Hand-over note: visit to a spare-parts warehouse operator

They want a tote-handling mobile robot. It drives itself into an aisle, takes totes off the shelves, keeps them aboard and brings them to the packers, who now walk for them. They would take 200 a year across their sites. They run the machines with their own staff and pay for every repair. One fitter should be able to change any wearing part on site within an hour.

Totes and racks are fixed:
- Totes are 600 x 400 mm, up to 400 mm high and up to 30 kg. They stand on flat shelves with the short side to the aisle.
- There are 100 mm between neighbours and 200 mm free behind. A tote's front is flush with the shelf edge, or up to 20 mm behind it.
- Shelf levels run from 400 to 2,300 mm, on both sides of a 1,200 mm aisle. The lowest pipes hang at 3,100 mm.

What it must do:
- bring five totes per trip;
- drive at 1.5 m/s loaded;
- store a tote aboard within 25 s, counted from standing ready at its shelf;
- run on dry indoor concrete with dips of up to 8 mm;
- charge itself at a floor dock between jobs.

Their mezzanine allows 400 kg for the empty machine. Their battery standard is 51.2 V, and continuous draw is limited to 2.5 kW.

Pickers walk in the same aisles, so it must meet ISO 3691-4, with personnel detection at performance level d.

They expect to pay about EUR 45,000 each. Tooling is charged to the order, and they don't want to buy expensive tools for 200 machines a year.

---

**One aisle, no room to turn round**

Five totes are 150 kg. I size the drives for 500 kg loaded, which leaves 350 kg for the machine. One tote can ride on the handling device, so four need places of their own. Side by side they would fill the aisle, so they go one above another.

A tote of 400 plus a tray and its beam (85.5) makes 485.5. I set the trays 525 apart, with floors from 551 to 2,126 mm, which leaves 39.5 mm over the tallest tote. The mast ends at 2,750.

The machine becomes about 1.66 m long, so it can't turn in a 1.2 m aisle to face a rack. The handling device has to turn instead: a fork on a vertical axis that faces either rack or the trays. A fork fixed crosswise would need a second transfer to reach the trays. The turning fork sweeps about 520 mm from the centre line, and half the aisle is 600.

Totes pass straight through the mast to the trays, so it is a portal of two columns, 664 mm apart inside. A single column beside that path would carry the fork and a tote, about 84 kg or 825 N, some 386 mm off centre. That is 318 N m of twist the portal doesn't see.

**Getting behind the tote**

A fork that lifts the tote from below needs a gap that flat shelves don't give. It would also hold 30 kg about 900 mm from the centre line. I drag the tote instead. Two arms pass beside it, a finger on each folds in behind it, and paddles at the arms' rear push it off again.

One stage of 920 mm would need arms longer than the fork can swing in this aisle, so there are two stages of 460. The fingers' pulling faces reach 417 + 920 - 4 = 1,333 mm, and the furthest tote back is at 1,220. The paddles reach 635 against 620. The arms' outer faces run 287 from the middle, so they need 87 of the 100 mm beside a tote.

One 200 W motor drives both arms through a cross shaft. A second belt round each middle plate doubles the inner plate's travel. The drive gives 600 N at the middle plates and so 300 N at the fingers. A 30 kg tote with friction of 0.5 needs 147 N, and I limit the pull to 150 N by safely limited torque. The casters stand only 350 mm to each side, and I estimate that the far pair lifts at 226 N of pull from the top shelf. That is to be tested.

**Lifting and turning**

The carriage, fork and tote are estimated at 116 kg, or 1,140 N. A 750 W motor with a 25:1 gearbox on pulleys of 40.7 mm pitch radius gives 2.39 x 25 x 0.9 / 0.0407 = 1,320 N at 0.51 m/s. Its brake holds 3.2 x 25 / 0.0407 = 1,960 N. A 25 mm ball screw 2.2 m long would whirl near 650 rpm, and with a 25 mm lead it would need 1,200. So two toothed belts do the lifting.

The drive has only 180 N, or 18 kg, in hand, and that settles the arms' material. Their six plates hold about 6.5 litres, so steel would add 33 kg. They are laser-cut 6061, as is the fork's frame.

The fork hangs about 550 mm ahead of the rails. The blocks are 235 mm apart in height, so each of the four carries 825 x 550 / 235 / 2 = 970 N, well within the 17 kN or so that a size 20 block is rated for. The carriage is welded S235, and its block seats are milled in one cut after welding.

The fork turns on a sealed crossed-roller ring. A 20-tooth pinion walks round a fixed wheel of 100 teeth. The peak of 160 N m puts 1,260 N on the belt, and the eight teeth in mesh bear 1,480. With a 0.3 m radius of gyration, reaching 90 degrees per second in half a second takes about 24 N m of the 55 rated.

**Keeping the drive wheels down**

Two driven wheels stand amidships, with four casters round them. Wheels bolted rigidly would hang free over a dip, so each sits on a swing arm with 9.8 mm of travel each way. The spring's 1,424 N at a 46 mm lever gives 524 N at the wheel, 125 mm from the pivot. The drive's own weight adds 150. In an 8 mm dip about 580 N remain.

Two 33 N m gearmotors on 180 mm wheels push with 730 N. Half a metre per second squared with 500 kg takes about 350, rolling included. At 200 rpm the machine does 1.88 m/s.

**Stopping for people**

Safety lidars stand at two opposite corners, and pressure-sensitive edges wrap both ends. A two-channel controller acts on them without the computer. A lidar or a stop button ramps the wheels down at 1 m/s2, so that the totes stay put. From 1.9 m/s I expect 2.0 m, or 2.2 with one fault, inside a 2.3 m field.

**What 200 a year will pay for**

Injection tools for covers nearly a metre wide would never earn their cost here. Both covers are pressure-formed ABS, 3 mm thick with 1.2 degrees of draft. Most metal parts are laser-cut, and bent or welded where needed.

Extrusion dies are cheap enough to buy for the columns and for the beams under the trays, both in 6063. One die serves both columns, turned end for end, and it gives each rail a shoulder to be pushed against. A welded column would need that seat milled over 2.3 m.

Gearmotors, guides, belts, battery and safety devices are bought.

**Leads, assembly and repair**

Fixed cables rise inside the columns. Three leads reach the carriage through an energy chain of 48 mm radius in the right column, with plugs at both ends. The fork's pigtails pass through the turn ring's bore. Each finger's lead crosses the arm's stages in two small chains.

The chassis comes first, then drive modules, lift drive and columns. The carriage is run up and down before its screws are tightened. The fork is built and wired on a bench, then bolted to the carriage and plugged in. Trays, screen and covers follow.

For repair, a wheel comes off by six screws through a window in the side rail, once the front cover is away. The battery slides out aft under the electronics. An arm locates by one dowel in a hole and one in a slot, so a spare arm fits any fork.

The turn belt is endless, so the fork has to come off for it, and at about 54 kg nobody should lift that. Each site therefore gets a pair of trestles and two padded 40 mm steel tubes, which aren't in the model yet. Clear of the racks, and with the fork turned to the trays, the tubes are laid across the base under the fork's frame, 175 mm before and behind the turn axis. With their 5 mm pads they take 45 of the 66 mm above the carriage's booms. The lift sets the fork down on them, the eight turntable screws come out, and the carriage creeps down 100 mm. Then the pigtails are unplugged, and the belt comes off below.

**Check against the brief**

- Five totes of 30 kg: met for places and lift, four on trays and one on the fork. Dragging 30 kg leaves only 3 N at a friction of 0.5, so that isn't shown and is to be tested. The buyer has to be asked how the totes slide on the shelves; with more friction the pull must rise, and perhaps the stance widen.
- Reach and room at the racks: met on paper with the machine centred; stopping that exactly is to be tested. The spare is 113 mm behind the tote, 15 mm in pushing back and 13 mm beside it. The arm tips need 151 of the 200 mm behind.
- Shelves from 400 to 2,300: met on a level floor. With both near casters in an 8 mm dip, a tote hangs 8 x (600 + 350) / 700 = 11 mm low at the shelf's edge, too low to push it back onto the top shelf. So the lift goes 13 mm beyond that shelf. The 2 mm left must also cover the sag of booms and fork, which has to be worked out. Even with the buffers crushed, the blocks end 1 mm inside the rails, and about 150 mm of the energy chain still hangs from its fixed end. The lowest shelf is missed with a dip under the far rear caster: a machine with full trays can lean onto it, and the bed's mouth then stands 8 mm above the shelf. At a friction of 0.5, a 30 kg tote needs 147 x tan(16 + 26.6) + 147 x 0.5 = 209 N to climb the bed's lip, and the fingers may pull 150. Whether the lift should go lower or the fingers pull harder down there has to be worked out, and the model has neither yet. Handling totes at both levels is to be tested.
- Aisle: met, 947 mm over the edges and about 1,040 swept by the fork.
- Height: met, 2,750 under pipes at 3,100.
- 1.5 m/s loaded: met by calculation, 1.88.
- 25 s: to be tested. From the top shelf to the lowest tray I count 14 s before ramps, of which 3 s are the lift's slow zone at the top.
- Dips of 8 mm: met at the drive wheels. With a caster in the dip, to be tested.
- Dock charging: flush pads under the tail carry 30 A. Charging time is to be tested.
- 400 kg: estimates lie between 300 and 345 kg. To be weighed.
- 51.2 V: met. 2.5 kW: the drives are held to 45 A, or 2.30 kW, which leaves about 200 W for the rest. To be tested.
- ISO 3691-4 and level d: devices chosen to suit, but two points are open. The rear lidar's window lies 179 to 229 mm above the floor, so its beam may pass over the standard's lying test body of 200 mm; its seat must come down, and the cover's step round it too. And the aisle leaves 126 mm free on each side, where an ordinary operating zone needs 500. What speed and access that allows among pickers has to be settled with the buyer. Stopping distances and the whole safety chain are to be tested.
- One fitter, one hour: to be timed for all wearing parts. For the turn belt I count 8 screws at the turntable, 3 at the belt's guard, 4 at the motor's plate and the jack screw. At two minutes each, out and in, these 16 take 32 minutes, which leaves 28 for the trestles, the lift and the belt itself.
- EUR 45,000: not costed. Formed covers, laser-cut plate, only two extrusion dies and bought drives serve it.

Trade-offs I accept are the lift's small reserve and screws from M3 to M10 in many lengths. The narrow stance that caps the pull stays open until the lowest shelf and the totes' friction are resolved. The finger servo's tang and its slot are both 2 mm nominal, and without limits some pairs wouldn't go together. So the tang is ordered 1.95 to 1.98 mm thick, and the slot is cut 2.00 to 2.05 wide. Their play of at most 0.10 lets a fingertip move 0.10 x 132 / 5.6 = 2.4 mm each way, which stays within the arm's width.

design.py (build123d, millimetres) builds the pieces and their assembly, and ends with product, the parts list, where each made piece names the folder of its shop programs. Its other words: bodies: what moves as one, the first standing still; joins: how the copies of a body hold; joints: a tree, each at 0 in the pose drawn; loops: pins that close a linkage; couples: gears, screws, belts and cables; rolls: how it runs on the floor; springs: their two ends; cables: drawn only; order: each copy with the way it comes from, and how far; show: about six seconds of the product at work; along: threaded on before the wire is fixed; carries: the load of its use; yearly: how many are made in a year; spec: the ratings, loads, sizes and flows of such a product; turn: leaves its place by turning; drives: what moves each axis; tools: tool points with their payload. Part 1 of 6:

FILE: design.py
"""Tote-handling mobile robot: differential-drive base, portal mast with four trays, and a fork that lifts, turns and telescopes."""
import math
from collections import namedtuple
from functools import cache

from build123d import *


# Origin on the floor under the middle of the drive axle; +x points to the trays, and the screen is on the right, at -y.
UP, DOWN, LEFT, RIGHT, AFT, FORE = (0, 0, 1), (0, 0, -1), (0, 1, 0), (0, -1, 0), (1, 0, 0), (-1, 0, 0)
SIDES = (1, -1)
PITCH = {3: 0.5, 4: 0.7, 5: 0.8, 6: 1, 8: 1.25, 10: 1.5, 12: 1, 16: 1.5}  # M12 and M16 are the fine threads of sensors and sockets
CLEAR = {3: 3.4, 4: 4.5, 5: 5.5, 6: 6.6, 8: 9, 10: 11}

# ---- Covers
WALL = 3
DRAFT = 1.2  # upright walls lean in
LEAN = math.tan(math.radians(DRAFT))
SKIRT_Z, DECK_Z, STEP_Z, CROWN_Z = 35, 126, 178, 353
HALF_L, HALF_W = 812, 467
PLAN = [(HALF_L, 260, 530), (698, HALF_W, 158)]
RIM_CHAMFER = 9
COVE, BROW = 13, 10  # inside and outside radii of the formed sheet
SEAM_X, DECK_END, DECK_NOTCH = 99, 75, 366  # the covers part at the mast's front, so that each can be formed and taken off
WING_Y, ARCH_Y = 385, 343
WING = [(-128, DECK_Z, 330), (42, CROWN_Z, 40)]
ARCH = [(-103, DECK_Z + 2, 18), (-66, 205, 80)]
HUMP = [(-82, DECK_Z + 3, 16), (-54, 187, 60)]
RECESS_Z = 78
RECESS = [(190, 190, 0), (-175, 190, 200), (-340, 208, 200), (-720, 158, 0)]
RECESS_FRONT = (-604, -657)  # foot and brow
WEDGE_FOOT, WEDGE_TOP, WEDGE_Z = (-190, 64, 80), (-110, 44, 42), 152
BEAD, BEAD_Y, BEAD_R = ((-570, 4), (-275, 0.5)), 84, 30  # x and depth at each end
PAD = [(-350, 550, 0), (-416, 268, 350), (-880, 168, 0), (-880, 550, 0)]
PAD_H, PAD_RUN = 3, 12
NOSE = [(-744, 112, 30), (-840, 165, 0)]
NOSE_DEPTH = 4
CROWN = [(686, 296, 250), (585, 408, 150), (380, 503, 0)]
REAR_DISH = (580, 634, -62, 62, 22)
SPINE = [(660, 160, 25), (436, 236, 310), (377, 418, 0), (300, 418, 0)]
LIDAR_AT = [(-712, 312), (712, -312)]
LIDAR_HOLE = 72
STOP_AT, STOP_WELL = (-712, -300), (88, 60, 104)
STOP_HOLE, WELL_HOLE = 22.5, 42  # the button stands on the chassis, and the cover lifts off over it
COVER_SCREWS = [(-462, 60), (-442, 60), (-210, 60), (0, 60), (75, 286), (75, 309), (112, 309), (391, 286), (391, 309), (403, 60), (423, 60)]
NOSE_SCREWS = (97, 73)
DECK_HOLES, SPINE_HOLES, SMALL_HOLE = [(-29, 102, RECESS_Z), (7, 305, HUMP[-1][1])], [(594, 101, CROWN_Z + PAD_H)], 5
SLOPE_HOLES = [((-155, 388, 152), (1, 8, -4)), ((-78, 364, 175), (4, 0, -3))]  # place and way, on each wing and each arch
SWITCH_Z, SWITCH_Y, ACCESS_HOLE = 290, (35, -17, -69, -121), 44  # main switch, brake release, reset and rescue socket, behind the crown's rear wall
FAN_AT, FAN, FAN_HOLES, VENT = (110, 275), (80, 25), 71.5, (8, (24, 46, 68))  # it draws air up through the chassis and over the drives
EDGE_Z, EDGE_T, EDGE_END = (31, 61), 15, 22  # each end stops 22 degrees short of the straight side

# ---- Chassis
FLOOR_Z, FLOOR_T, PLATE_T = 30, 4, 6
SIDE_RAIL_Y, INNER_RAIL_Y, RAIL_Z = 418.5, 238, 108
BULKHEAD_X = 340
CROSS_X, CROSS_Z = (-696, -306, 649), 70
SILL_X, SILL = 122, (40, 50, 3)
BOSS_D, BOSS_L = 14, 41
RAIL_ENDS, RAIL_SLOT_Z = (-660, 696), 139
FLOOR_INSET, FLOOR_WAIST = 6, 640
BUMPER_GAP, BUMPER_T, BUMPER_TOP = 1.5, 3, 60  # a rail carries each safety edge, and the skirt drops in behind it
EDGE_LEAD_Y, EDGE_NOTCH = (0, -100), 14  # in front and behind; the notch passes the lead's M8 plug
NOSE_TAB_X, STOP_SEAT, STAND_T = -796, STOP_WELL[2] - WALL - 1, 4
CHARGE_X, CHARGE_BLOCK, CHARGE_FACE, CHARGE_SCREWS = 730, (60, 210, 12), (40, 170), 96  # it looks down through the floor plate at the dock's brushes
CHARGE_PADS = [(-50, 60), (0, 16), (50, 60)]  # middle and length of plus, pilot and minus
CASTER_X, CASTER_Y = (-600, 668), 350  # as far out as they can swivel; with four totes the front pair stays down to 2.2 m/s2, and the brakes give 1.9
CASTER_AT = [(x, s * CASTER_Y) for x in CASTER_X for s in SIDES]
CASTER_H, CASTER_HOLES, CASTER_D, CASTER_TRAIL, BRIDGE_T = 100, 64, 75, 24, 8
CAMERA_X, CAMERA_EARS, CAMERA_Z, CAMERA_WINDOW = -25, 40, 103, (35, 48)  # the lens stands 100 above the floor and sees 80 x 120 of it
LIDAR_FOOT, LIDAR_HOLES, LIDAR_BASE, GUARD_PCD = (109, 159), 58, 20, 60

# ---- Drive modules
WHEEL_D, WHEEL_W, WHEEL_Y = 180, 50, 351
AXLE_Z = WHEEL_D / 2
GEARBOX_Y, GEARBOX_HOLES, ARM_T = 327, 64, 12
WHEEL_SPIGOT, WHEEL_WEB, WHEEL_PCD, WHEEL_BOLTS = (22, 5), 10, 40, 6  # the wheel is unscrewed through the side rail's window, and lifted out
PIVOT, PIVOT_D, BUSH_D, TUBE_D, BUSH_FLANGE = (-125, 54), 16, 22, 30, 2
SHIM = 1  # chosen from 0 to 2 to suit the welded plates
TUBE_Y = (INNER_RAIL_Y + PLATE_T + SHIM + 0.2 + BUSH_FLANGE, GEARBOX_Y + ARM_T)
LUG_Y = TUBE_Y[1] + BUSH_FLANGE + SHIM + 0.2
SWING, SWING_STOP, STOP_EYE = 4.5, (PIVOT[0] - 50, PIVOT[1]), 24  # the head of an M10 screw has 4 of play each way in the eye
SHOCK_Y, SHOCK_Z, SHOCK_X, SHOCK_SEAT = 292, 100, (-285, PIVOT[0]), (21, 26)
EYE_W, CHEEK_T, PIN_D = 20, 5, 10
CHEEK_Y = EYE_W / 2 + 0.5
TOGGLE_PIVOT, TOGGLE_LOCK = (-315, 97), (-395, 62)  # the pivot lies 3 below the spring's line, past centre
TOGGLE_TAIL = 175  # the spring is slack with the link 64 degrees open, and 100 N on the tail shuts it
SPRING_D, SPRING_WIRE, SPRING_COILS, SPRING_PRELOAD = 36, 7, 11, 16
SPRING_L = SHOCK_X[1] - SHOCK_X[0] - sum(SHOCK_SEAT)

# ---- Battery and electronics
BATTERY, BATTERY_X = (300, 470, 100), 505  # it slides out aft on two ledges, over the cross member and the bumper rail
BATTERY_LEDGE, BATTERY_STOP_Y, BATTERY_STOP_Z, BATTERY_PAD_Z = 12, 205, (52, 90), 152
DECK_PLATE_Z, DECK_PLATE_T, DECK_SCREWS, DECK_BOSS = 175, 5, (364, 620), (12, 28)
UNITS = {  # length, width, height, and where the copies stand
    "Servo drive": (130, 56, 100, [(450, 280), (450, -280), (450, -190)]),
    "Computer": (130, 140, 55, [(450, -60)]),
    "Safety controller": (100, 50, 90, [(450, 70)]),
    "Converter": (130, 60, 40, [(450, 165)]),
    "Contactor": (56, 50, 70, [(585, -105), (585, -50)]),
    "Fuse holder": (56, 32, 34, [(585, -155)]),
    "Branch fuse": (56, 32, 34, [(585, -200), (585, 0)]),
    "Brake chopper": (130, 40, 40, [(450, 222)]),
    "Brake relay": (56, 28, 70, [(585, 48), (574, -277)]),
    "Network switch": (70, 50, 45, [(585, 190)]),
    "Tilt sensor": (44, 30, 28, [(572, 280)]),
    "Speed monitor": (100, 26, 90, [(450, 28)]),
    "Fuse block": (100, 30, 50, [(450, 115)]),
}
EAR = 7
SERVICE_X, SERVICE_Y, SERVICE_TOP, SERVICE_T = 651, (-140, 158), 322, 3  # a panel for the switches and the fan, so that no lead goes to a cover
BOARD, BOARD_HOLES, BOARD_GAP, BASE_BOARD_AT = (90, 64, 1.6), (80, 54), 8, (585, 110)
PLUGS = {"24 V in": (-32, 24), "servo 1": (-20, 25), "servo 2": (-5, 25), "camera": (8.5, 25), "CAN": (17.2, 25), "CAN on": (28.4, 25), "servo 24 V": (-39, -8)} | {
    f"sensor {k + 1}": (11.2 * k - 30.5, -25) for k in range(6)}

# ---- Mast
MAST_FRONT, MAST_BACK, MAST_Y, MAST_TOP = 100, 345, 420, 2750
CLAD_T, CLAD_R, CLAD_FOOT, CLAD_LIPS = 1.5, 4, 327, (59, 33)
CLAD_SCREWS = [(x, CLAD_FOOT + 7) for x in (165, 322)]  # under the rear cover
POST_X, POST_Y, LEG_X, WEB_T = (145, 185), 332, 222, 4
STAY_X, STAY_Y, STAY_WALLS = 302, 383, (3.5, 9)
SLEEVE = (8.4, 13, SIDE_RAIL_Y - STAY_Y - STAY_WALLS[0])  # a tray bolt clamps through it
DUCT_X, DUCT_Y, DUCT_INLETS, INLET_HOLE = 321, 398, (130, 215), 28  # the fixed cables rise in the stay's hollow
LEAD_HOLE, LEAD_DROP, LEAD_Y = 20, 50, 250
TRAY_OUTLET, TRAY_OUTLET_X, OUTLET_SINK = 13, 319, 2  # its bush lies flush in a countersink, so that the tray's beam slides over it
CHAIN, CHAIN_R, CHAIN_Y, CHAIN_ANCHOR, CHAIN_L = (15, 27), 48, -400, 1480, 1380  # the energy chain hangs in the right column's channel, behind the belt
CHAIN_X = [(POST_X[1] + STAY_X) / 2 + s * CHAIN_R for s in SIDES]  # its fixed and its moving leg
CHAIN_END, CHAIN_EAR_X, CHAIN_LEAD = 45, 268, 6
CHAIN_SOCKETS, SOCKET_THREAD, SOCKET_L = (1545, 1590, 1635), 16, (14, 10)  # the chain's leads plug into the stay with angled M12 plugs
PLUG_PLATE_X, PLUG_PLATE_T, COUPLER_Y, COUPLER_L = -90, 4, (-141, -115, -89), 22  # and meet the fork's three pigtails on the right boom
CHAIN_LIPS, CHAIN_LIP_T = (203, 288), 2  # they keep both legs in the channel
CHAIN_ARM_X, CHAIN_ARM_Z, CHAIN_ARM_T = (226, 252), 745, 12
LOOM_D, CLIP_EAR, SIDE_CLIP, BOOM_CLIP_X, BOOM_CLIP_Z = 14, 15, (164, 760), -240, 597  # the chain's three leads go on as a bundle
COLUMN_TOP = MAST_TOP - 5
FOOT_BOLTS = [(x, z) for x in (165, 322) for z in (70, 170, 260)]
DOWEL, FOOT_DOWELS = (6, 14), [(165, 300), (322, 100)]  # reamed through rail and column, which stands plumb in the jig
TRACK_Y, TRACK_Z, TRACK_SHOULDER = 386, (256, 2546), 3  # each track is pushed against a shoulder of the extrusion
TRACK, SLIDE = (20, 17.5, 8.5), (15, 10, 4.5)  # width, height and counterbore of the size 20 and size 15 rails
TRACK_HOLES = [TRACK_Z[0] + 35 + 60 * k for k in range(38)]
TRACK_SCREWS = TRACK_HOLES[::2] + TRACK_HOLES[-1:]  # every second hole, and the last
RUNNER_Z, RUNNER_H, RUNNER_HOLES = (650, 885), 30, (32, 36)  # size 20 ball guide; the blocks stay on their tracks with the buffers crushed
RUNNER_PLATE_T, RUNNER_SINK, RUNNER_PAD, RUNNER_PLAY = 10, 5, (360, 2), 6  # the seats of all four blocks are milled in one cut after welding
STRIKER_T, STRIKER_X, STRIKER_Y = 8, (105, 138), 416
BUFFER, BUFFER_AT, BUFFER_STUD = [(40, 40), (30, 25)], (121, 395), 16  # below and above; they crush by 28 and 17
BUFFER_BLOCK, BUFFER_SCREWS = (40, 35, 70), (32, 58)
LIFT_WORK, OVERTRAVEL = (-317, 1596), 8  # the bed is then 400 and 2313 above a level floor, 13 over the top shelf for casters in a dip; a final limit trips 4 further on, and the buffers are met at 8
LIFT_RANGE = (LIFT_WORK[0] - OVERTRAVEL, LIFT_WORK[1] + OVERTRAVEL)
FINAL_LIMIT, FINAL_LIMIT_Y, FINAL_LIMIT_SCREWS, POST_INLET = (25, 24, 44), -346, 15, (-356, 165)  # their leads run down the right post and leave it aft, outboard of the wheel's motor
LIMIT_WALL = 6.5  # the post is thicker where their screws go in
SHAFT_X, SHAFT_Z, SHAFT_D, SHAFT_END = 238, 230, 25, 390
IDLER_Z, IDLER_HOLES, SPACER, COLLAR = 2695, 32, (25, 20.2, 8), 7
BELT_Y, BELT_W, BELT_T, LIFT_TEETH, LIFT_PULLEY_D = 355, 30, 2.5, 32, 80.1  # HTD 8M
STUB_SEAT = SIDE_RAIL_Y - WEB_T - BELT_Y - 16
MOUNT_T, MOUNT_Y, MOUNT_Z, MOUNT_BOLTS, FLANGE_HOLES = 12, (294, -294, 38), 176, (196, 270, 345), 70
MOUNT_DOWELS, DOWEL_PLAY = (233, 308), 0.02  # the plates' rear edges are milled square, and pinned to the bulkhead
TIE_X, TIE, TIE_BOLTS = 167, (30, 40), (187, 206)  # the plates' front ends are tied to the posts and the sill, so that the belts don't bend the bulkhead
HOUSING_X, HOUSING_Y, HOUSING_Z, HOUSING_T = 143, 302, (84, 372), 1.5
HOUSING_SCREWS, HOUSING_TAB = (200, 340), (176, 111)
BEAM_X, BEAM_T, BEAM_LIP, BEAM_HOLES = (118, 342.5), 2, 40, (274, 2736)
STAY_HOLES = [(311, 2439), (311, 2505)]
BEACON_Y, BEACON_Z, BEACON, BEACON_SCREWS = 200, 2728, (64, 80, 32), 25  # it hangs under the top beam
HANGER_SCREWS = [(x, z) for x in (156, 174) for z in (2668, 2728)]
PAN, PAN_DEPTH, PAN_WINDOW = (157, 304, -259, 5), 11, (166, 245, -178, -52)
SWITCH_AT, SWITCH_EAR_X = (2228, 365), 214  # the carriage's tail covers one near each end of the lift, right up to the buffers, and the lift then creeps
SCREEN_AT, SCREEN, SCREEN_WALL, GLASS = (217, 1397), (250, 412, 43), 3, (223, 391)
SCREEN_MOUNT_X, SCREEN_SCREWS, VESA = 245, (-60, 60), 75  # four M4 on the VESA 75 square hold the bracket to the mast, and four the display
SCREEN_LEAD_X, DISPLAY_BACK, DISPLAY_BRACKET_T = 318, 24, 2
MAST_STOP_AT = (286, 1677)

# ---- Trays
TRAY_Z = [551 + 525 * k for k in range(4)]
TRAY_X, TRAY_Y, TRAY_T, TRAY_RIM = (228, 795), 222, 1.5, 30
TRAY_RAMP, TRAY_FLARE = (72, 12), (74, 11)
TRAY_BEAM_X, TRAY_BEAM, TRAY_PORTS, TRAY_BEAM_GROOVE = 315, (30, 84), (30, 70), (8, 1)
BRACKET_Y, BRACKET_T, BRACKET_BOLT_Y = 214, 2, 200
TRAY_SENSOR_X, TRAY_SENSOR_EARS = 428, 36

# ---- Carriage
FORK_X = -415
CARRIAGE_X, CARRIAGE_Y, CARRIAGE_Z, CARRIAGE_T = (80, 205), 316, (585, 950), 8
YOKE_AT, YOKE, RIB = (110, 625), (50, 80, 3), (25, 25, 2)
BOOM_Y, TURNTABLE_Z, TURNTABLE, TURNTABLE_BORE = 161, 634, (118, 10), 160
TURNTABLE_JIG = (95, 135)
HUB_D, HUB_SEAT, HUB_H, HUB_DOWEL = 210, 2, 11, 11.25  # the turn wheel's hub stands in a seat that is milled after welding, and a dowel clocks it
TURN_WHEEL_Z = TURNTABLE_Z - HUB_SEAT
BUFFER_Z = [z + lift - s * (STRIKER_T + high) for z, lift, s, (_, high) in zip(CARRIAGE_Z, LIFT_RANGE, SIDES, BUFFER)]
FINAL_LIMIT_Z = [z + lift - s * OVERTRAVEL / 2 for z, lift, s in zip(CARRIAGE_Z, LIFT_WORK, SIDES)]
CLAMP_Z, CLAMP, CLAMP_SCREWS = (670, 748), (20, 55, 64), (18.5, 40)  # each end of a lift belt is held by eight teeth
CLAMP_BOLTS, CLAMP_TRAVEL = 25, 14  # the lower clamp slides by a pitch of the belt and its stretch
CLAMP_X = SHAFT_X + LIFT_PULLEY_D / 2
WHEEL_TEETH, GEAR_D, GEAR_T, GEAR_SEAT, TURN_BELT_W = 100, 253.3, 38, 10, 25  # HTD 8M; eight teeth on the pinion bear 1480 N, and the drive's peak is 1260
TOOTH_8M = dict(depth=3.63, root=2.64, tip=0.94, flank=6.6)
GROOVE_5M, GROOVE_8M = (3.2, 2.2), (5.2, 3.5)  # of bought pulleys
RING_D, RING_PCD, RING_BOLTS, RING_PILOT, FRAME_BORE = (120, 164, 206), (140, 186), 8, 2, 100  # crossed-roller ring
DOG_R, DOG_D, DOG_Z, TURN_RANGE = 114, 10, 652, (0, 180)
HOME_SENSOR, HOME_SCREWS, HOME_LEAD = (18, 34, 6), 12, (-DOG_R, 26)  # it sees the wheel's dog whenever the fork faces the trays

# ---- Fork; its pieces have x measured from the turn axis, and the mouth at -y
FRAME_Z, FRAME_T, MOUTH_Y = 700, 10, -397
SHROUD = [(236, 392), (314, 330), (389, 77), (389, -147), (310, MOUTH_Y)]
SHROUD_Z, SHROUD_T, SHROUD_RIM = (688, 998), 2, (290, 296)
SHROUD_LIP, SHROUD_EAR = 298, 44  # the lip that returns into the mouth is narrow between two ears
SHROUD_SCREWS, CHEEK_SCREWS = (-370, 30, 285), (-370, -240, -110, 20, 150, 280)
FORK_DOWEL, CHEEK_DOWELS, REACH_DOWELS = (4, 16), (-340, 185), 26  # the fixed plates and the reach motor plate stand on milled edges, each on two dowels
DOWEL_SLOT = (2, 0.05)  # travel and play; a fixed plate's front dowel stands in a hole of the frame, and its rear one in a slot that points at that hole
BED_Z, BED_T, BED_X, BED_Y, BED_WALL = 717, 2, 243, (-448, 274), 45
LIP, LIP_ANGLE, LIP_NOTCH = (73, 99, 54), 16, -411
GUIDE_X, GUIDE_KNEE, GUIDE_FLARE, GUIDE_W, GUIDE_END = 215, -246, 7, 26, 21
BEARER_X, BEARER_Y, BEARER, STUD_Y = 150, (-428, 250), 15, (-365, -120, 235)
CHIN_T, CHIN_SCREWS = 25, (-387, -372)
FIXED_X, FIXED_T, FIXED_Y = 293, 8, (-392, 304)
MIDDLE_X, MIDDLE_T, MIDDLE_Y, MIDDLE_Z = 272, 10, (-397, 340), (756, 952)
INNER_X, INNER_T, INNER_Y, INNER_Z = 245, 6, (-404, 345), (764, 900)
SLIDE_Y, SLIDE_Z, SLIDER_Y, SLIDER_HOLES = (-380, 340), (940, 774), (-320, -160), 25  # size 15 ball guide
SLIDE_HOLES = [SLIDE_Y[0] + 20 + 40 * k for k in range(18)]
STROKE = 460  # of each stage
DOUBLER_Y, DOUBLER_Z, DOUBLER_D, DOUBLER_W, THIN_BELT = (-315, 320), 908, 23, 10, 1.5  # HTD 3M
GRIP_Y, GRIP, GRIP_SCREWS, GRIP_T = (-255, -219, 277), (26, 30), 10, (8, 6)  # both ends of the belt on the fixed plate, its middle on the inner
GRIP_SIDE, GRIP_TRAVEL, GRIP_WASHER = (1, 1, -1), 6, (4.3, 12, 1.6)
CROSS_Y, CROSS_SHAFT_Z, CROSS_D, CROSS_END, REACH_IDLER_Y = 322, 730, (15, 12), 282, -300
REACH_TEETH, REACH_PULLEY_D, REACH_BELT_W = 24, 37, 15  # HTD 5M
BLOCK_X, BLOCK, BLOCK_SCREWS, REACH_MOUNT_X = 240, (12, 50, 52), 16, -85
REACH_HOLES = [(-21, 0), (21, 0), (0, 21)]
SHOE_Y, SHOE, SHOE_SCREWS, SHOE_HATCH = 248, (33, 84, 6), (12.2, 32), (724, 740)  # eight teeth hold each end of a reach belt; the cap goes in through a hatch
REACH_STOPS = [(y, MIDDLE_Z[0] - SHOE[2] / 2) for y in (SHOE_Y + SHOE[1] / 2 + 4.3, SHOE_Y - SHOE[1] / 2 - 4.3 - STROKE)]  # two M8 screws that the shoe meets
PASS_AT, PASS, PASS_SCREWS = (-22, 726.5), (76, 20, 39), 56  # a duct takes the cables between the runs of a reach belt
TURN_MOTOR_AT, TURN_HOLES, PINION_TEETH, PINION_D = (343, -35), 53, 20, 49.6
TURN_FLANGE, TURN_PILOT, TURN_SHAFT, TURN_COLLAR = 70, (60, 19), (16, 28), 20  # the shaft's shoulder lies 20 from the flange
TURN_PLATE, TURN_PLATE_SINK, TURN_PLATE_SCREWS = (72, 136, 6), 2, (20, 54)  # the gearmotor is sunk through the frame, so that the belt pulls at the middle of its shaft
TURN_FLANGE_Z, PINION_W, PINION_RIM = FRAME_Z - FRAME_T + TURN_PLATE_SINK, TURN_BELT_W + 2, (56, 1.5)
TURN_BELT_Z = TURN_FLANGE_Z - TURN_COLLAR - PINION_RIM[1] - PINION_W / 2
TURN_TRAVEL, JACK_Z = 4, 707  # a jack screw slides the motor outward to tension its belt
GUARD_Z, GUARD_T, GUARD_GAP, GUARD_POSTS = (638.5, 676), 1.5, 7, [(158, 50), (158, -50), (286, 0)]  # along the turn belt
PUSHER_Y, PUSHER_Z, PUSHER_T, PUSHER_TIP, PUSHER_SCREWS = (232, 289), (780, 845), 4, 117, (801, 824)
FINGER_X, FINGER_Y, FINGER_Z, FINGER_L, FINGER_T, FINGER_SHAFT = 258, -417, 800, 132, 8, 8
FINGER_BUSH, THRUST_WASHER, TANG = 10, (14, 1), (2, 4)  # the tang is 1.95 to 1.98 thick, and its slot 2.00 to 2.05 wide; both are drawn at 2
KEEPER_SCREWS, SERVO_SCREWS = [(-398, 773), (-388, 780)], [(-392, 810), (-348, 810)]
ARM_GAPS = [(FIXED_X, MIDDLE_X + MIDDLE_T / 2), (MIDDLE_X - MIDDLE_T / 2, INNER_X + INNER_T)]  # the faces of the carrying and the carried plate
ARM_CHAIN, ARM_CHAIN_R, ARM_BIGHT, ARM_LINK = (10, 12), 28, 55, (20, 1.5)  # a small energy chain in each gap carries the finger's lead; 240 of it is unsupported
ARM_CHAIN_Y, ARM_CHAIN_Z = (80, 305), (807, 807 + 2 * ARM_CHAIN_R)  # its fixed end on a shelf, and its moving end under a tab
SHELF, SHELF_SINK, SHELF_Y, SHELF_SCREWS = (14, 10), 4, [(-190, 95), (288, 322)], [(-170, 50), (294, 316)]  # shelf and tab
SHELF_Z = [z - s * (ARM_CHAIN[0] + SHELF[1]) / 2 for z, s in zip(ARM_CHAIN_Z, SIDES)]
LEAD_CROSSING = (320, 835)  # the lead goes through the middle plate from one chain to the next
ARM_SWITCH_AT, ARM_SWITCH, ARM_SWITCH_GAP = (-260, 969), (12, 45), 1  # it sees the aluminium tab on a middle plate while the arms are in
FORK_DRIVE, FORK_DRIVE_AT, FORK_BOARD_AT = (84, 64, 28), [(-92, 800), (22, 800)], (-35, 885)
TOTE_SENSOR_AT, FORK_CAMERA_Y = (30, 294), -305
CAMERA_SOCKET = (22, 30, -15)  # two M12 sockets on the fork camera's back, open from below


# ======== Sketch and feature helpers
def contour(corners, inset=0.0):
    """A face inside corners (u, v) or (u, v, radius), its outline moved inward by inset."""
    spots = [Vector(c[0], c[1]) for c in corners]
    radii = [c[2] if len(c) > 2 else 0 for c in corners]
    if sum(a.cross(b).Z for a, b in zip(spots, spots[1:] + spots[:1])) < 0:
        spots, radii = spots[::-1], radii[::-1]
    edges, ends = [], []
    for before, spot, after, radius in zip(spots[-1:] + spots, spots, spots[1:] + spots[:1], radii):
        come, go = (spot - before).normalized(), (after - spot).normalized()
        turn = math.atan2(come.cross(go).Z, come.dot(go))
        inward = Vector(-(come + go).Y, (come + go).X).normalized()
        spot += inward * inset / math.cos(turn / 2)
        radius = max(radius - math.copysign(1, turn) * inset, 0) if radius else 0
        leg = radius * math.tan(abs(turn) / 2)
        ends.append((spot - come * leg, spot + go * leg))
        if radius:
            crown = spot + inward * math.copysign(radius / math.cos(turn / 2) - radius, turn)
            edges.append(Edge.make_three_point_arc(ends[-1][0], crown, ends[-1][1]))
    edges += [Edge.make_line(a[1], b[0]) for a, b in zip(ends, ends[1:] + ends[:1]) if (a[1] - b[0]).length > 1e-6]
    face = Face(Wire(edges))
    return face if face.normal_at().Z > 0 else -face


def panel(u0, u1, v0, v1, radius=0):
    return [(u0, v0, radius), (u1, v0, radius), (u1, v1, radius), (u0, v1, radius)]


def about_u(half):
    """The corners of an outline that is symmetric about its u axis."""
    return [*half, *((c[0], -c[1], *c[2:]) for c in half[::-1])]


def about_v(half):
    return [*half, *((-c[0], *c[1:]) for c in half[::-1])]


def grid(us, vs):
    return [(u, v) for u in us for v in vs]


def square(u, v, side):
    return grid((u - side / 2, u + side / 2), (v - side / 2, v + side / 2))


def ring(diameter, count, start=0):
    return [(diameter / 2 * math.cos(a), diameter / 2 * math.sin(a)) for a in (math.radians(start + 360 * k / count) for k in range(count))]


def level(z):
    """Sketch plane with (u, v) = (x, y); it extrudes upward."""
    return Plane.XY.offset(z)


def side(y):
    """Sketch plane with (u, v) = (x, z); it extrudes toward -y."""
    return Plane.XZ.offset(-y)


def across(x):
    """Sketch plane with (u, v) = (y, z); it extrudes toward +x."""
    return Plane.YZ.offset(x)


def on(plane, spots):
    return [plane.from_local_coords(tuple(spot)) for spot in spots]


def facing(point, way):
    """The place of a part whose own z points that way."""
    return Plane(point, x_dir=LEFT if abs(way[0]) > 0.9 else AFT, z_dir=way).location


def box(x0, x1, y0, y1, z0, z1, mode=Mode.ADD):
    with Locations(((x0 + x1) / 2, (y0 + y1) / 2, (z0 + z1) / 2)):
        Box(abs(x1 - x0), abs(y1 - y0), abs(z1 - z0), mode=mode)


def boss(diameter, length, points, way, mode=Mode.ADD):
    with Locations(*(facing(point, way) for point in points)):
        Cylinder(diameter / 2, length, align=(Align.CENTER, Align.CENTER, Align.MIN), mode=mode)


def drill(diameter, depth, points, way):
    boss(diameter, depth, points, way, Mode.SUBTRACT)


def tap(size, depth, points, way):
    """Blind tapped holes: the thread, and the tap drill three pitches deeper."""
    drill(size, depth, points, way)
    drill(round(size - PITCH[size], 1), depth + 3 * PITCH[size], points, way)


def countersink(size, depth, points, way):
    """Clearance holes for ISO 10642 heads."""
    drill(CLEAR[size], depth, points, way)
    with Locations(*(facing(point, way) for point in points)):
        Cone(1.12 * size, size / 2, 0.62 * size, align=(Align.CENTER, Align.CENTER, Align.MIN), mode=Mode.SUBTRACT)


def lathe(profile, mode=Mode.ADD):
    """Revolves corners (radius, z) about z."""
    revolve(Plane.XZ * contour(profile), Axis.Z, mode=mode)


def stack(corners, rows, mode=Mode.ADD):
    """A ruled loft through one outline at rows (z, inset)."""
    loft([level(z) * contour(corners, inset) for z, inset in rows], ruled=True, mode=mode)


def flange(start, end, up, t, angle, outline, radius=None):
    """Bends a flange up (angle > 0) or down from the sheet's edge start-end, which lies on its underside with the sheet to its left.
    outline: the flange's length, or its corners (along the edge, outward). Returns the flange's plane."""
    start, along, up = Vector(start), (Vector(end) - Vector(start)), Vector(up)
    width, along = along.length, along.normalized()
    radius = radius or t
    hinge = Axis(start + up * (t + radius if angle > 0 else -radius), -along if angle > 0 else along)
    edge = Plane(start, x_dir=along, z_dir=along.cross(up)) * contour(panel(0, width, 0, t))
    revolve(edge, hinge, abs(angle))
    swung = Edge.make_line(start, start + up).rotate(hinge, abs(angle))
    plane = Plane(swung @ 0, x_dir=along, z_dir=swung % 0)
    corners = outline if isinstance(outline, list) else [(0, 0), (width, 0), (width, outline, min(t, 2)), (0, outline, min(t, 2))]
    extrude(plane * contour([(c[0], -c[1], *c[2:]) for c in corners]), t, dir=plane.z_dir)
    return plane


def strap(circles):
    """The face that a tight band encloses round two circles (u, v, radius)."""
    (a, ra), (b, rb) = ((Vector(u, v), r) for u, v, r in circles)
    way = (b - a).normalized()
    lean = math.degrees(math.acos((ra - rb) / (b - a).length))
    p, q = way.rotate(Axis.Z, lean), way.rotate(Axis.Z, -lean)
    return Face(Wire([Edge.make_three_point_arc(a + p * ra, a - way * ra, a + q * ra), Edge.make_line(a + q * ra, b + q * rb),
                      Edge.make_three_point_arc(b + q * rb, b + way * rb, b + p * rb), Edge.make_line(b + p * rb, a + p * ra)]))


def slots(plane, spots, length, width, depth, angle=0):
    extrude([plane * Pos(*spot) * Rot(0, 0, angle) * strap([(-length / 2, 0, width / 2), (length / 2, 0, width / 2)]) for spot in spots], depth, mode=Mode.SUBTRACT)


def windows(plane, outlines, depth):
    extrude([plane * contour(corners) for corners in outlines], depth, dir=plane.z_dir, mode=Mode.SUBTRACT)


def keyway(width, length, floor, z):
    """A round-ended DIN 6885 keyway in the +x side of a shaft along z."""
    slots(across(floor), [(0, z)], length - width, width, 10, 90)


def mirrored(part, plane):
    with BuildPart() as other:
        add(part.mirror(plane))
    return other.part


# ======== Covers: ABS, pressure formed in hollow tools. Each body is the outside for inset 0 and the inside for inset WALL.
def base_plan():
    return about_u(PLAN + [(-x, y, r) for x, y, r in PLAN[::-1]])


def skin(z, inset=0):
    """How far the drafted skirt stands inside its lower edge at height z."""
    return inset + (z - SKIRT_Z) * LEAN


def bank(z0, z1, inset, run, over=1):
    """Rows of a slope that goes from z0 to z1 while its outline moves in by run; it begins over before z0."""
    rate, way = run / abs(z1 - z0), math.copysign(1, z1 - z0)
    shift = way * inset * (math.hypot(1, rate) - rate)
    return [(z0 - way * over - inset, shift - rate * over), (z1 - inset, shift + run)]


def creases(shape, keep):
    """The sharp edges of a shape whose middles pass the test keep."""
    normals = {}
    for face in shape.faces():
        for edge in face.edges():
            if keep(edge @ 0.5):
                normals.setdefault(edge, []).append(face.normal_at(edge @ 0.5))
    return [edge for edge, pair in normals.items() if pair[0].dot(pair[-1]) < 0.9995]


def valley(profile, half_width, inset):
    """The room above a side profile and between two drafted walls, coved where they meet."""
    floor, crest = profile[0][1], profile[-1][1]
    with BuildPart() as room:
        extrude(side(0) * contour([(-HALF_L - 50, floor), *profile, (300, crest), (300, 500), (-HALF_L - 50, 500)], -inset), HALF_W, both=True)
        extrude(across(0) * contour(about_v([(half_width, 100), (half_width + 500 * LEAN, 600)]), -inset), 1000, both=True, mode=Mode.INTERSECT)
        walls = [face for face in room.faces() if abs(face.normal_at().Y) > 0.99]
        fillet([edge for face in walls for edge in face.edges() if edge.center().Z < crest + 1 and -HALF_L < edge.center().X + 500 < 790], COVE + inset)
    return room.part


def recess(inset):
    """The room that the carriage sinks into; its front wall slopes."""
    foot, brow = RECESS_FRONT
    with BuildPart() as room:
        stack(about_u(RECESS), [(RECESS_Z - inset, -inset), (400, -inset - 12)])
        extrude(side(0) * contour([(2 * foot - brow, 2 * RECESS_Z - DECK_Z), (300, 0), (300, 500), (1.5 * brow - foot / 2, 500), (1.5 * brow - foot / 2, 1.5 * DECK_Z - RECESS_Z / 2)], -inset), 300, both=True, mode=Mode.INTERSECT)
        fillet(creases(room.part, lambda p: p.X < foot and abs(p.Y) > 100 and RECESS_Z + 5 < p.Z < DECK_Z + 10), COVE + 5 + inset)
        fillet([edge for edge in room.edges().group_by(Axis.Z)[0] if edge.center().X < RECESS[0][0] - 1], COVE + inset)
    return room.part


def wedge(inset):
    """The hood over the floor camera; its foot runs on below the recess."""
    (x0, x1, y), (u0, u1, v), rise = WEDGE_FOOT, WEDGE_TOP, WEDGE_Z - RECESS_Z
    with BuildPart() as hood:
        extrude(side(0) * contour([(x0 - (u0 - x0) / 2, RECESS_Z - rise / 2), (u0, WEDGE_Z), (u1, WEDGE_Z), (x1 + (x1 - u1) / 2, RECESS_Z - rise / 2)], inset), 150, both=True)
        extrude(across(0) * contour(about_v([(y + (y - v) / 2, RECESS_Z - rise / 2 - 9), (v, WEDGE_Z), (v - 5, WEDGE_Z + 11)]), inset), 300, both=True, mode=Mode.INTERSECT)
        fillet([edge for edge in hood.edges() if edge.center().Z > RECESS_Z - 25], BROW - inset)
    return hood.part


def scoop(corners, top, depth, inset):
    """The room of a shallow dish with a coved floor."""
    with BuildPart() as room:
        stack(corners, bank(top, top - depth, inset, 2 * depth, 6))
        fillet(room.edges().group_by(Axis.Z)[0], COVE + 3 + inset)
    return room.part


def bead(y, inset):
    """The room of a stiffening groove that runs out toward the mast."""
    start, end = (Vector(x, y, RECESS_Z + BEAD_R - depth) for x, depth in BEAD)
    r, length = BEAD_R + inset, (end - start).length
    with BuildPart() as room:
        lathe([(0, -r), (r, -r, r - 1), (r, length + r, r - 1), (0, length + r)])
    return Plane(start, x_dir=LEFT, z_dir=end - start).location * room.part


@cache
def front_body(inset):
    with BuildPart() as body:
        stack(base_plan(), [(0, skin(0, inset)), (400, skin(400, inset))])
        extrude(side(0) * contour([(-900, -20), (-900, DECK_Z), *WING, (900, CROWN_Z), (900, -20)], inset), 500, both=True, mode=Mode.INTERSECT)
        rim = [edge for face in body.faces() if face.normal_at().Z > 0.3 for edge in face.edges() if abs(edge.center().Y) > 1 or abs(edge.center().X) > 700]
        chamfer(rim, RIM_CHAMFER - (2 - math.sqrt(2)) * inset)
        box(SEAM_X + 40, 900, -500, 500, -20, 400, Mode.SUBTRACT)
        fillet(creases(body.part, lambda p: p.Z > RECESS_Z and p.X < SEAM_X + 39), BROW + 1 - inset)
        for room, radius in ((valley(ARCH, WING_Y, inset), BROW + 1), (valley(HUMP, ARCH_Y, inset), BROW + 1), (recess(inset), BROW)):
            add(room, mode=Mode.SUBTRACT)
            fillet(creases(body.part, lambda p: abs(p.Y) < WING_Y + 20 and PAD[2][0] + 150 < p.X < SEAM_X + 39 and p.Z > RECESS_Z), radius - inset)
        add(wedge(inset))
        fillet(creases(body.part, lambda p: abs(p.Y) < 100 and WEDGE_FOOT[0] - 20 < p.X < SEAM_X and p.Z > 50), COVE + inset)
        for s in SIDES:
            add(bead(s * BEAD_Y, inset), mode=Mode.SUBTRACT)
        fillet(creases(body.part, lambda p: abs(p.Z - RECESS_Z + inset) < 0.01 and abs(p.Y) < 130 and p.X < WEDGE_FOOT[0] - 20), 2 * BROW - inset)
        # the raised pad round the lidar, the scoop in the nose and the stop button's well
        add(corner_pad(inset))
        add(scoop(about_u(NOSE), DECK_Z, NOSE_DEPTH, inset), mode=Mode.SUBTRACT)
        mouth, floor, z = STOP_WELL
        well = contour([(-20, z), (floor / 2, z, COVE), (mouth / 2, DECK_Z, BROW + 2), (mouth / 2 + 30, DECK_Z + 8), (-20, DECK_Z + 8)], -inset) & contour(panel(0, 100, 0, 200))
        revolve(Pos(*STOP_AT) * (Plane.XZ * well), Axis((*STOP_AT, 0), UP), mode=Mode.SUBTRACT)
    return body.part


def corner_pad(inset):
    rows = bank(DECK_Z, DECK_Z + PAD_H, inset, PAD_RUN, 0.5)
    with BuildPart() as pad:
        stack(PAD, rows)
        stack(base_plan(), [(z, skin(DECK_Z, RIM_CHAMFER + 8) + more) for z, more in rows], Mode.INTERSECT)
    return pad.part


@cache
def rear_body(inset):
    with BuildPart() as ledge:
        box(0, 900, -550, 550, STEP_Z - inset, 400)
        stack(about_u(CROWN + [(-50, CROWN[-1][1], 0)]), [(z, skin(z, inset) - skin(STEP_Z)) for z in (0, 450)], Mode.SUBTRACT)
        fillet(creases(ledge.part, lambda p: p.Z < STEP_Z + 1 and CROWN[-1][0] < p.X < 800 and abs(p.Y) < 500), COVE + 1 + inset)
    with BuildPart() as body:
        stack(base_plan(), [(z, skin(z, inset)) for z in (0, CROWN_Z - inset)])
        add(ledge.part, mode=Mode.SUBTRACT)
        fillet(creases(body.part, lambda p: p.X > CROWN[-1][0] and 1 < p.Z < CROWN_Z - 10), 16 - inset)
        chamfer(body.edges().group_by(Axis.Z)[-1], RIM_CHAMFER - (2 - math.sqrt(2)) * inset)
        fillet(creases(body.part, lambda p: p.Z > CROWN_Z - 20), BROW - inset)
        stack(about_u(SPINE), bank(CROWN_Z, CROWN_Z + PAD_H, inset, PAD_RUN, 0.5))
        add(scoop(panel(*REAR_DISH), CROWN_Z + PAD_H, 2 * PAD_H, inset), mode=Mode.SUBTRACT)
        box(-900, SEAM_X - 40, -500, 500, -20, 400, Mode.SUBTRACT)
    return body.part


def cover_screws(front, inset=0):
    """Points on the skirt and their outward directions."""
    lean = math.radians(DRAFT)
    return [(Vector(x, s * (HALF_W - skin(z, inset)), z - inset * LEAN), (0, s * math.cos(lean), math.sin(lean))) for s in SIDES for x, z in COVER_SCREWS if (x < SEAM_X) == front]


def nose_screws(inset=0):
    lean, (y, z) = math.radians(DRAFT), NOSE_SCREWS
    return [(Vector(skin(z, inset) - HALF_L, s * y, z - inset * LEAN), (-math.cos(lean), 0, math.sin(lean))) for s in SIDES]


def cover_fixings(inset=0):
    return cover_screws(True, inset) + cover_screws(False, inset) + nose_screws(inset)


def skirt_holes(spots):
    with Locations(*(facing(*spot) for spot in spots)):
        Cylinder(CLEAR[6] / 2, WALL + 2, mode=Mode.SUBTRACT)


def pairs(spots):
    return [(x, s * y, z) for x, y, z in spots for s in SIDES]


def slope_holes():
    """Each begins 2 outside the cover."""
    holes = [(Vector(x, s * y, z), Vector(u, s * v, w).normalized()) for (x, y, z), (u, v, w) in SLOPE_HOLES for s in SIDES]
    return [(spot - way * 2, way) for spot, way in holes]


def crown_wall(y, z):
    """A place on the outside of the crown's rear wall; its x points left and its z outward."""
    return facing((CROWN[0][0] - skin(z) + skin(STEP_Z), y, z), (1, 0, LEAN))


def rear_wall_holes():
    """Places on the outside, each with its diameter."""
    vent, circles = VENT
    vents = [(0, 0)] + [spot for k, circle in enumerate(circles, 1) for spot in ring(circle, 6 * k)]
    return [(crown_wall(y, SWITCH_Z), ACCESS_HOLE) for y in SWITCH_Y] + [(crown_wall(*FAN_AT) * Pos(spot), vent) for spot in vents]


def deck_notch(half_width=DECK_NOTCH):
    return panel(DECK_END, SEAM_X + 30, -half_width, half_width, 11)


def mast_notch():
    return panel(SEAM_X - 20, MAST_BACK + 4, -MAST_Y - 2, MAST_Y + 2, 6)


def make_front_cover():
    with BuildPart() as cover:
        add(front_body(0))
        add(front_body(WALL), mode=Mode.SUBTRACT)
        box(-900, SEAM_X - 0.5, -500, 500, SKIRT_Z, 400, Mode.INTERSECT)
        extrude(level(0) * contour(deck_notch()), 400, mode=Mode.SUBTRACT)
        drill(LIDAR_HOLE, 40, [(*LIDAR_AT[0], DECK_Z + 20)], DOWN)
        drill(WELL_HOLE, 40, [(*STOP_AT, DECK_Z)], DOWN)
        drill(SMALL_HOLE, WALL + 1, pairs(DECK_HOLES), DOWN)
        for spot, way in slope_holes():
            drill(SMALL_HOLE, WALL + 5, [spot], tuple(way))
        skirt_holes(cover_screws(True, WALL / 2) + nose_screws(WALL / 2))
    return cover.part


def make_rear_cover():
    with BuildPart() as cover:
        add(rear_body(0))
        add(rear_body(WALL), mode=Mode.SUBTRACT)
        box(SEAM_X + 0.5, 900, -500, 500, SKIRT_Z, 400, Mode.INTERSECT)
        extrude(level(CROWN_Z - 20) * contour(mast_notch()), 40, mode=Mode.SUBTRACT)
        drill(LIDAR_HOLE, 40, [(*LIDAR_AT[1], STEP_Z + 20)], DOWN)
        drill(SMALL_HOLE, WALL + 1, pairs(SPINE_HOLES), DOWN)
        extrude([place * Pos(0, 0, 1) * Face(Wire.make_circle(d / 2)) for place, d in rear_wall_holes()], -WALL - 2, mode=Mode.SUBTRACT)
        skirt_holes(cover_screws(False, WALL / 2))
    return cover.part


def bumper_reach():
    """The part of the plan that the rear safety edge and its rail go round; their ends are cut square."""
    (x0, y0, _), (x1, y1, r) = PLAN
    centre = Vector(x1 - r * math.tan(math.atan2(y1 - y0, x0 - x1) / 2), y1 - r)
    tip = centre + Vector(0, 2 * r).rotate(Axis.Z, -EDGE_END)
    return contour(about_u([(900, tip.Y), (tip.X, tip.Y), (centre.X, centre.Y)]))


def make_sensing_edge():
    """A rubber safety edge on a self-adhesive carrier, wrapped round a bumper rail."""
    (low, high), back = EDGE_Z, -BUMPER_GAP - BUMPER_T
    with BuildPart() as edge:
        stack(base_plan(), [(low, back + 3 - EDGE_T), (low + 3, back - EDGE_T), (high - 3, back - EDGE_T), (high, back + 3 - EDGE_T)])
        extrude(contour(base_plan(), back), 100, mode=Mode.SUBTRACT)
        extrude(bumper_reach(), 100, mode=Mode.INTERSECT)
    return edge.part


# ======== Chassis: laser-cut S235, MIG welded in a jig
def charge_screws():
    return [(CHARGE_X, s * CHARGE_SCREWS) for s in SIDES]

def make_floor_plate():
    under, (u, v), (deep, wide) = level(FLOOR_Z - FLOOR_T), CAMERA_WINDOW, (size / 2 + 0.5 for size in CHARGE_FACE)
    drive_bay = [(-92, 345, 8), (40, 345, 8), (40, 246, 8), (268, 246, 8), (268, 329, 8), (92, 329, 8), (92, 410, 8), (-92, 410, 8)]
    with BuildPart() as plate:
        extrude(under * contour(base_plan(), FLOOR_INSET), FLOOR_T)
        lip = (contour(base_plan(), -BUMPER_GAP - BUMPER_T) & bumper_reach()).face()
        extrude([under * Rot(0, 0, turn) * lip for turn in (0, 180)], FLOOR_T, dir=UP)
        for s in SIDES:
            windows(under, [panel(-FLOOR_WAIST, FLOOR_WAIST, s * (SIDE_RAIL_Y + PLATE_T + 5), s * 500, 20)], FLOOR_T)
            windows(under, [[(x, s * y, r) for x, y, r in drive_bay], panel(-510, -170, s * 330, s * 400, 25), panel(370, 570, s * 265, s * 400, 30)], FLOOR_T)
            windows(under, [panel(x0, x1, s * 22, s * 215, 30) for x0, x1 in ((-668, -328), (-278, -100), (165, 318), (370, 625))], FLOOR_T)
            windows(under, [panel(-78, 84, s * 68, s * 215, 30), panel(676, 780, s * 118, s * 215, 20), panel(-770, -714, s * 22, s * 215, 20)], FLOOR_T)
        drill(136, FLOOR_T, on(under, CASTER_AT), UP)
        windows(under, [panel(CAMERA_X - u, CAMERA_X + u, -v, v, 5), panel(CHARGE_X - deep, CHARGE_X + deep, -wide, wide, 4)], FLOOR_T)
        drill(CLEAR[5], FLOOR_T, on(under, charge_screws()), UP)
    return plate.part


def bumper_rail(lead):
    """A rail as it stands at the tail, rolled to the skirt's plan, with a notch for the edge's lead."""
    with BuildPart() as rail:
        extrude(level(FLOOR_Z) * contour(base_plan(), -BUMPER_GAP - BUMPER_T), BUMPER_TOP - FLOOR_Z)
        extrude(level(FLOOR_Z) * contour(base_plan(), -BUMPER_GAP), BUMPER_TOP - FLOOR_Z, mode=Mode.SUBTRACT)
        extrude(bumper_reach(), 100, mode=Mode.INTERSECT)
        windows(across(HALF_L), [panel(lead - EDGE_NOTCH / 2, lead + EDGE_NOTCH / 2, 0, FLOOR_Z + EDGE_NOTCH, 3)], 20)
    return rail.part


def make_rear_bumper_rail():
    return bumper_rail(EDGE_LEAD_Y[1])


def make_front_bumper_rail():
    return bumper_rail(-EDGE_LEAD_Y[0])


def make_nose_tab():
    z = NOSE_SCREWS[1] - (HALF_L + NOSE_TAB_X) * LEAN
    with BuildPart() as tab:
        extrude(across(0) * contour(about_v([(14, FLOOR_Z), (14, z + 14, 10)])), BUMPER_T)
        drill(BOSS_D + 0.3, BUMPER_T, [(0, 0, z)], AFT)
    return tab.part


def camera_screws():
    return [(CAMERA_X + s * CAMERA_EARS, 0) for s in SIDES]


def make_camera_bridge():
    t, half, z = 3, 28, CAMERA_Z - 3
    x0, x1, leg = CAMERA_X - CAMERA_EARS - 9, CAMERA_X + CAMERA_EARS + 9, panel(0, 2 * half, 0, z - t - FLOOR_Z)
    with BuildPart() as bridge:
        extrude(level(z) * contour(panel(x0, x1, -half, half)), t)
        flange((x0, half, z), (x0, -half, z), UP, t, -90, leg)
        flange((x1, -half, z), (x1, half, z), UP, t, -90, leg)
        drill(41, t, [(CAMERA_X, 0, z)], UP)
        drill(4, t, on(level(z), camera_screws()), UP)
    return bridge.part


def make_side_rail():
    face, (front, rear) = side(PLATE_T / 2), RAIL_ENDS
    with BuildPart() as rail:
        extrude(face * contour([(front, FLOOR_Z), (rear, FLOOR_Z), (rear, RAIL_Z, 3), (500, RAIL_Z, 60), (408, 326, 12), (56, 326, 12), (-110, RAIL_Z, 100), (front, RAIL_Z, 6)]), PLATE_T)
        windows(face, [panel(195, 292, 90, 290, 25), [(-72, 80, 12), (125, 80, 20), (125, 255, 20), (62, 255, 20)], [(365, 105, 15), (455, 105, 12), (392, 255, 10), (365, 255, 10)]], PLATE_T)
        windows(face, [panel(x, x + 75, 52, 86, 16) for x in (-415, -315)], PLATE_T)
        drill(BOSS_D + 0.5, PLATE_T, on(face, [(x, z - BOSS_L * LEAN) for x, z in COVER_SCREWS]), RIGHT)
        drill(CLEAR[8], PLATE_T, on(face, FOOT_BOLTS), RIGHT)
        drill(DOWEL[0], PLATE_T, on(face, FOOT_DOWELS), RIGHT)
    return rail.part


def make_inner_rail():
    face = side(PLATE_T / 2)
    sill_top, step, end = FLOOR_Z + SILL[1], BULKHEAD_X + 12, 785
    with BuildPart() as rail:
        extrude(face * contour([(-end, FLOOR_Z), (end, FLOOR_Z), (end, BUMPER_TOP, 6), (724, RAIL_Z, 10), (680, RAIL_Z, 20), (632, DECK_PLATE_Z, 6), (step, DECK_PLATE_Z, 3), (step, RAIL_SLOT_Z, 3),
                                (BULKHEAD_X, RAIL_SLOT_Z), (BULKHEAD_X - 50, sill_top, 20), (-60, sill_top, 20), (-100, RAIL_Z, 20), (-690, RAIL_Z, 10), (-end, BUMPER_TOP, 6)]), PLATE_T)
        windows(face, [panel(x, x + 110, 52, 88, 17) for x in (-520, -370)] + [panel(x, x + 105, 84, 150, 25) for x in (380, 505)], PLATE_T)
        drill(PIVOT_D, PLATE_T, on(face, [PIVOT]), RIGHT)
        drill(10.2, PLATE_T, on(face, [SWING_STOP]), RIGHT)
    return rail.part


def make_deck_boss():
    wide, high = DECK_BOSS
    with BuildPart() as post:
        box(-wide / 2, wide / 2, -wide / 2, wide / 2, -high, 0)
        tap(5, 13, [(0, 0, 0)], DOWN)
    return post.part


def mount_bolts():
    return grid(MOUNT_Y, MOUNT_BOLTS)


def make_bulkhead():
    face, top, rail = across(0), HOUSING_Z[1] - HOUSING_T, INNER_RAIL_Y - 0.2
    with BuildPart() as wall:
        extrude(face * contour(about_v([(rail, FLOOR_Z), (rail, RAIL_SLOT_Z + 0.2), (rail + PLATE_T + 0.4, RAIL_SLOT_Z + 0.2), (rail + PLATE_T + 0.4, FLOOR_Z),
                                        (SIDE_RAIL_Y, FLOOR_Z), (SIDE_RAIL_Y, 326), (HOUSING_Y, 326, 3), (HOUSING_Y, top, 3)])), PLATE_T)
        windows(face, [panel(-225, 10, 170, 310, 30), panel(82, 225, 170, 310, 30), panel(-190, 190, 60, 135, 30)] + [panel(s * 322, s * 372, 90, 280, 20) for s in SIDES], PLATE_T)
        drill(CLEAR[6], PLATE_T, on(face, mount_bolts()), AFT)
        drill(DOWEL[0], PLATE_T, on(face, grid(MOUNT_Y, MOUNT_DOWELS)), AFT)
    return wall.part


def make_cross_member():
    with BuildPart() as bar:
        extrude(across(0) * contour(panel(-INNER_RAIL_Y, INNER_RAIL_Y, FLOOR_Z, CROSS_Z)), PLATE_T)
        drill(20, PLATE_T, on(across(0), [(s * 160, (FLOOR_Z + CROSS_Z) / 2) for s in SIDES]), AFT)
        drill(6, PLATE_T, on(across(0), [(s * BATTERY_STOP_Y, BATTERY_STOP_Z[0]) for s in SIDES]), AFT)
    return bar.part


LEDGE_L = CROSS_X[-1] - BULKHEAD_X - PLATE_T


def make_battery_ledge():
    with BuildPart() as bar:
        box(0, LEDGE_L, -BATTERY_LEDGE / 2, BATTERY_LEDGE / 2, -BATTERY_LEDGE, 0)
    return bar.part


def make_battery_stop():
    """Ties the battery to the cross member, and draws it against its pad."""
    with BuildPart() as tie:
        extrude(across(0) * strap([(0, z, 12) for z in BATTERY_STOP_Z]), 4, dir=AFT)
        drill(CLEAR[6], 4, on(across(0), grid([0], BATTERY_STOP_Z)), AFT)
    return tie.part


def box_tube(width, height, wall, length):
    """A rolled hollow section along y."""
    with BuildPart() as tube:
        with BuildSketch(Plane.XZ):
            RectangleRounded(width, height, 2 * wall)
            RectangleRounded(width - 2 * wall, height - 2 * wall, wall, mode=Mode.SUBTRACT)
        extrude(amount=length / 2, both=True)
    return tube.part


def make_sill():
    return box_tube(*SILL, 2 * INNER_RAIL_Y)


def make_housing_tab():
    with BuildPart() as tab:
        extrude(across(0) * contour([(-15, FLOOR_Z), (15, FLOOR_Z), (15, HOUSING_TAB[1] + 14, 8), (-15, HOUSING_TAB[1] + 14, 8)]), PLATE_T)
        drill(4, PLATE_T, [(0, 0, HOUSING_TAB[1])], AFT)
    return tab.part


def make_caster_bridge():
    inner, outer = INNER_RAIL_Y + PLATE_T - CASTER_Y, SIDE_RAIL_Y - CASTER_Y
    with BuildPart() as plate:
        extrude(contour(about_v([(46, inner), (46, 44, 5), (25, outer)])), BRIDGE_T)
        drill(8, BRIDGE_T, on(Plane.XY, square(0, 0, CASTER_HOLES)), UP)
    return plate.part


def make_pivot_lug():
    x, z = PIVOT
    with BuildPart() as lug:
        extrude(side(PLATE_T / 2) * contour([(x - 50, FLOOR_Z), (x + 28, FLOOR_Z), (x + 24, z + 24, 16), (x - 22, z + 24, 16)]), PLATE_T)
        drill(PIVOT_D, PLATE_T, on(side(PLATE_T / 2), [PIVOT]), RIGHT)
    return lug.part


def make_toggle_lug():
    (x, z), (u, v) = TOGGLE_PIVOT, TOGGLE_LOCK
    with BuildPart() as lug:
        extrude(side(EYE_W / 2) * contour([(u - 22, FLOOR_Z), (x - 8, FLOOR_Z), (x - 8, z - 14, 8), (x + 14, z - 14, 10), (x + 14, z + 15, 10), (x - 14, z + 15, 20), (u - 22, v + 12, 14)]), EYE_W)
        drill(PIN_D, EYE_W, on(side(EYE_W / 2), [TOGGLE_PIVOT, TOGGLE_LOCK]), RIGHT)
    return lug.part


def stand(half, top, foot, hole, spots):
    """An angle that is welded on by its leg."""
    t = STAND_T
    with BuildPart() as bracket:
        extrude(level(top - t) * contour([(-half, -half), (half, -half), (half, half, 6), (-half, half, 6)]), t)
        flange((-half, -half, top - t), (half, -half, top - t), UP, t, -90, panel(0, 2 * half, 0, top - 2 * t - foot))
        drill(hole, t, on(level(top), spots), DOWN)
    return bracket.part


def lidar_screws():
    return [(s * LIDAR_HOLES / 2, s * LIDAR_HOLES / 2) for s in SIDES]


def make_front_lidar_bracket():
    return stand(36, LIDAR_FOOT[0], FLOOR_Z, 4, lidar_screws())


def make_rear_lidar_bracket():
    return stand(36, LIDAR_FOOT[1], CASTER_H + BRIDGE_T, 4, lidar_screws())


def make_stop_bracket():
    return stand(24, STOP_SEAT, FLOOR_Z, STOP_HOLE, [(0, 0)])


def rod(radius, z0, z1, edge=0.5, bore=0):
    """The corners of a chamfered rod or ring."""
    return [(bore, z0), (radius - edge, z0), (radius, z0 + edge), (radius, z1 - edge), (radius - edge, z1), (bore, z1)]


def make_cover_boss():
    with BuildPart() as post:
        lathe(rod(BOSS_D / 2, -BOSS_L, 0))
        tap(5, 12, [(0, 0, 0)], DOWN)
    return post.part


def make_lidar_guard():
    high, inner, outer = 58, 26.5, 34
    with BuildPart() as guard:
        lathe(rod(outer, 0, 4, 0.8, inner))
        lathe(rod(28, high - 5, high, 1.2, 22))
        post = Plane.XZ * contour([(inner + 1, 3), (outer - 1, 3), (27.5, high - 4), (24, high - 4)])
        extrude([post.rotate(Axis.Z, 45 + 90 * k) for k in range(4)], 2.5, both=True)
        drill(CLEAR[3], 4, on(Plane.XY, ring(GUARD_PCD, 2)), UP)
    return guard.part


# ======== Drive modules: a welded swing arm, pressed down by a coil-over strut whose far end hangs in over-centre links
def make_swing_plate():
    face, (x, z) = side(ARM_T / 2), PIVOT
    with BuildPart() as plate:
        extrude(face * contour([(44, AXLE_Z - 44, 10), (44, AXLE_Z + 44, 10), (-42, AXLE_Z + 44, 12), (x - 24, z + 19, 16), (x - 24, z - 22, 16), (x + 10, z - 22, 30), (-60, z - 12, 60), (-40, AXLE_Z - 44, 60)]), ARM_T)
        drill(60.3, ARM_T, on(face, [(0, AXLE_Z)]), RIGHT)
        drill(CLEAR[6], ARM_T, on(face, square(0, AXLE_Z, GEARBOX_HOLES)), RIGHT)
        drill(TUBE_D + 0.3, ARM_T, on(face, [PIVOT]), RIGHT)
    return plate.part


def pivot_tube_profile():
    length, r = TUBE_Y[1] - TUBE_Y[0], BUSH_D / 2
    return [(r, 0.5), (r + 0.5, 0), *rod(TUBE_D / 2, 0, length)[1:-1], (r + 0.5, length), (r, length - 0.5)]


def make_pivot_tube():
    with BuildPart() as tube:
        lathe(pivot_tube_profile())
    return tube.part


def lever(tip, radius, hole):
    with BuildPart() as plate:
        extrude(side(CHEEK_T / 2) * strap([(*PIVOT, 20.5), (*tip, radius)]), CHEEK_T, dir=RIGHT)
        drill(TUBE_D + 0.3, CHEEK_T, on(side(CHEEK_T / 2), [PIVOT]), RIGHT)
        drill(hole, CHEEK_T, on(side(CHEEK_T / 2), [tip]), RIGHT)
    return plate.part


def make_strut_cheek():
    return lever((SHOCK_X[1], SHOCK_Z), 12, PIN_D)


def make_stop_lever():
    return lever(SWING_STOP, STOP_EYE / 2 + 6, STOP_EYE)


def make_toggle_link():
    (x, z), (u, v), face, tail = (SHOCK_X[0], SHOCK_Z), TOGGLE_LOCK, side(CHEEK_T / 2), TOGGLE_PIVOT[0] - TOGGLE_TAIL
    with BuildPart() as link:
        extrude(face * contour([(x + 12, z + 13, 11), (x - 45, z + 13, 30), (u - 10, v + 22, 40), (tail, v + 22, 8), (tail, v + 2, 8), (u - 18, v + 2, 12), (u - 18, FLOOR_Z, 3), (u + 6, FLOOR_Z, 3), (u + 14, v - 14, 12), (x - 35, z - 17, 30), (x + 12, z - 13, 11)]), CHEEK_T)
        drill(PIN_D, CHEEK_T, on(face, [(x, z), TOGGLE_PIVOT]), RIGHT)
        drill(PIN_D + 1.5, CHEEK_T, on(face, [TOGGLE_LOCK]), RIGHT)  # the foot is the stop; this pin only keeps the link from being lifted
    return link.part


def pin_profile(diameter, grip, groove, clip):
    """A headed pin, 0.05 under size, with the groove of a DIN 6799 clip; the head's underside is at z = 0."""
    r, head, end = diameter / 2 - 0.025, diameter / 2 + 3, -grip - clip - 3
    return [(0, end), (r - 0.8, end), (r, end + 0.8), (r, -grip - clip - 0.05), (groove / 2, -grip - clip - 0.05), (groove / 2, -grip), (r, -grip), (r, 0), (head, 0), (head, 2.5), (head - 0.5, 3), (0, 3)]
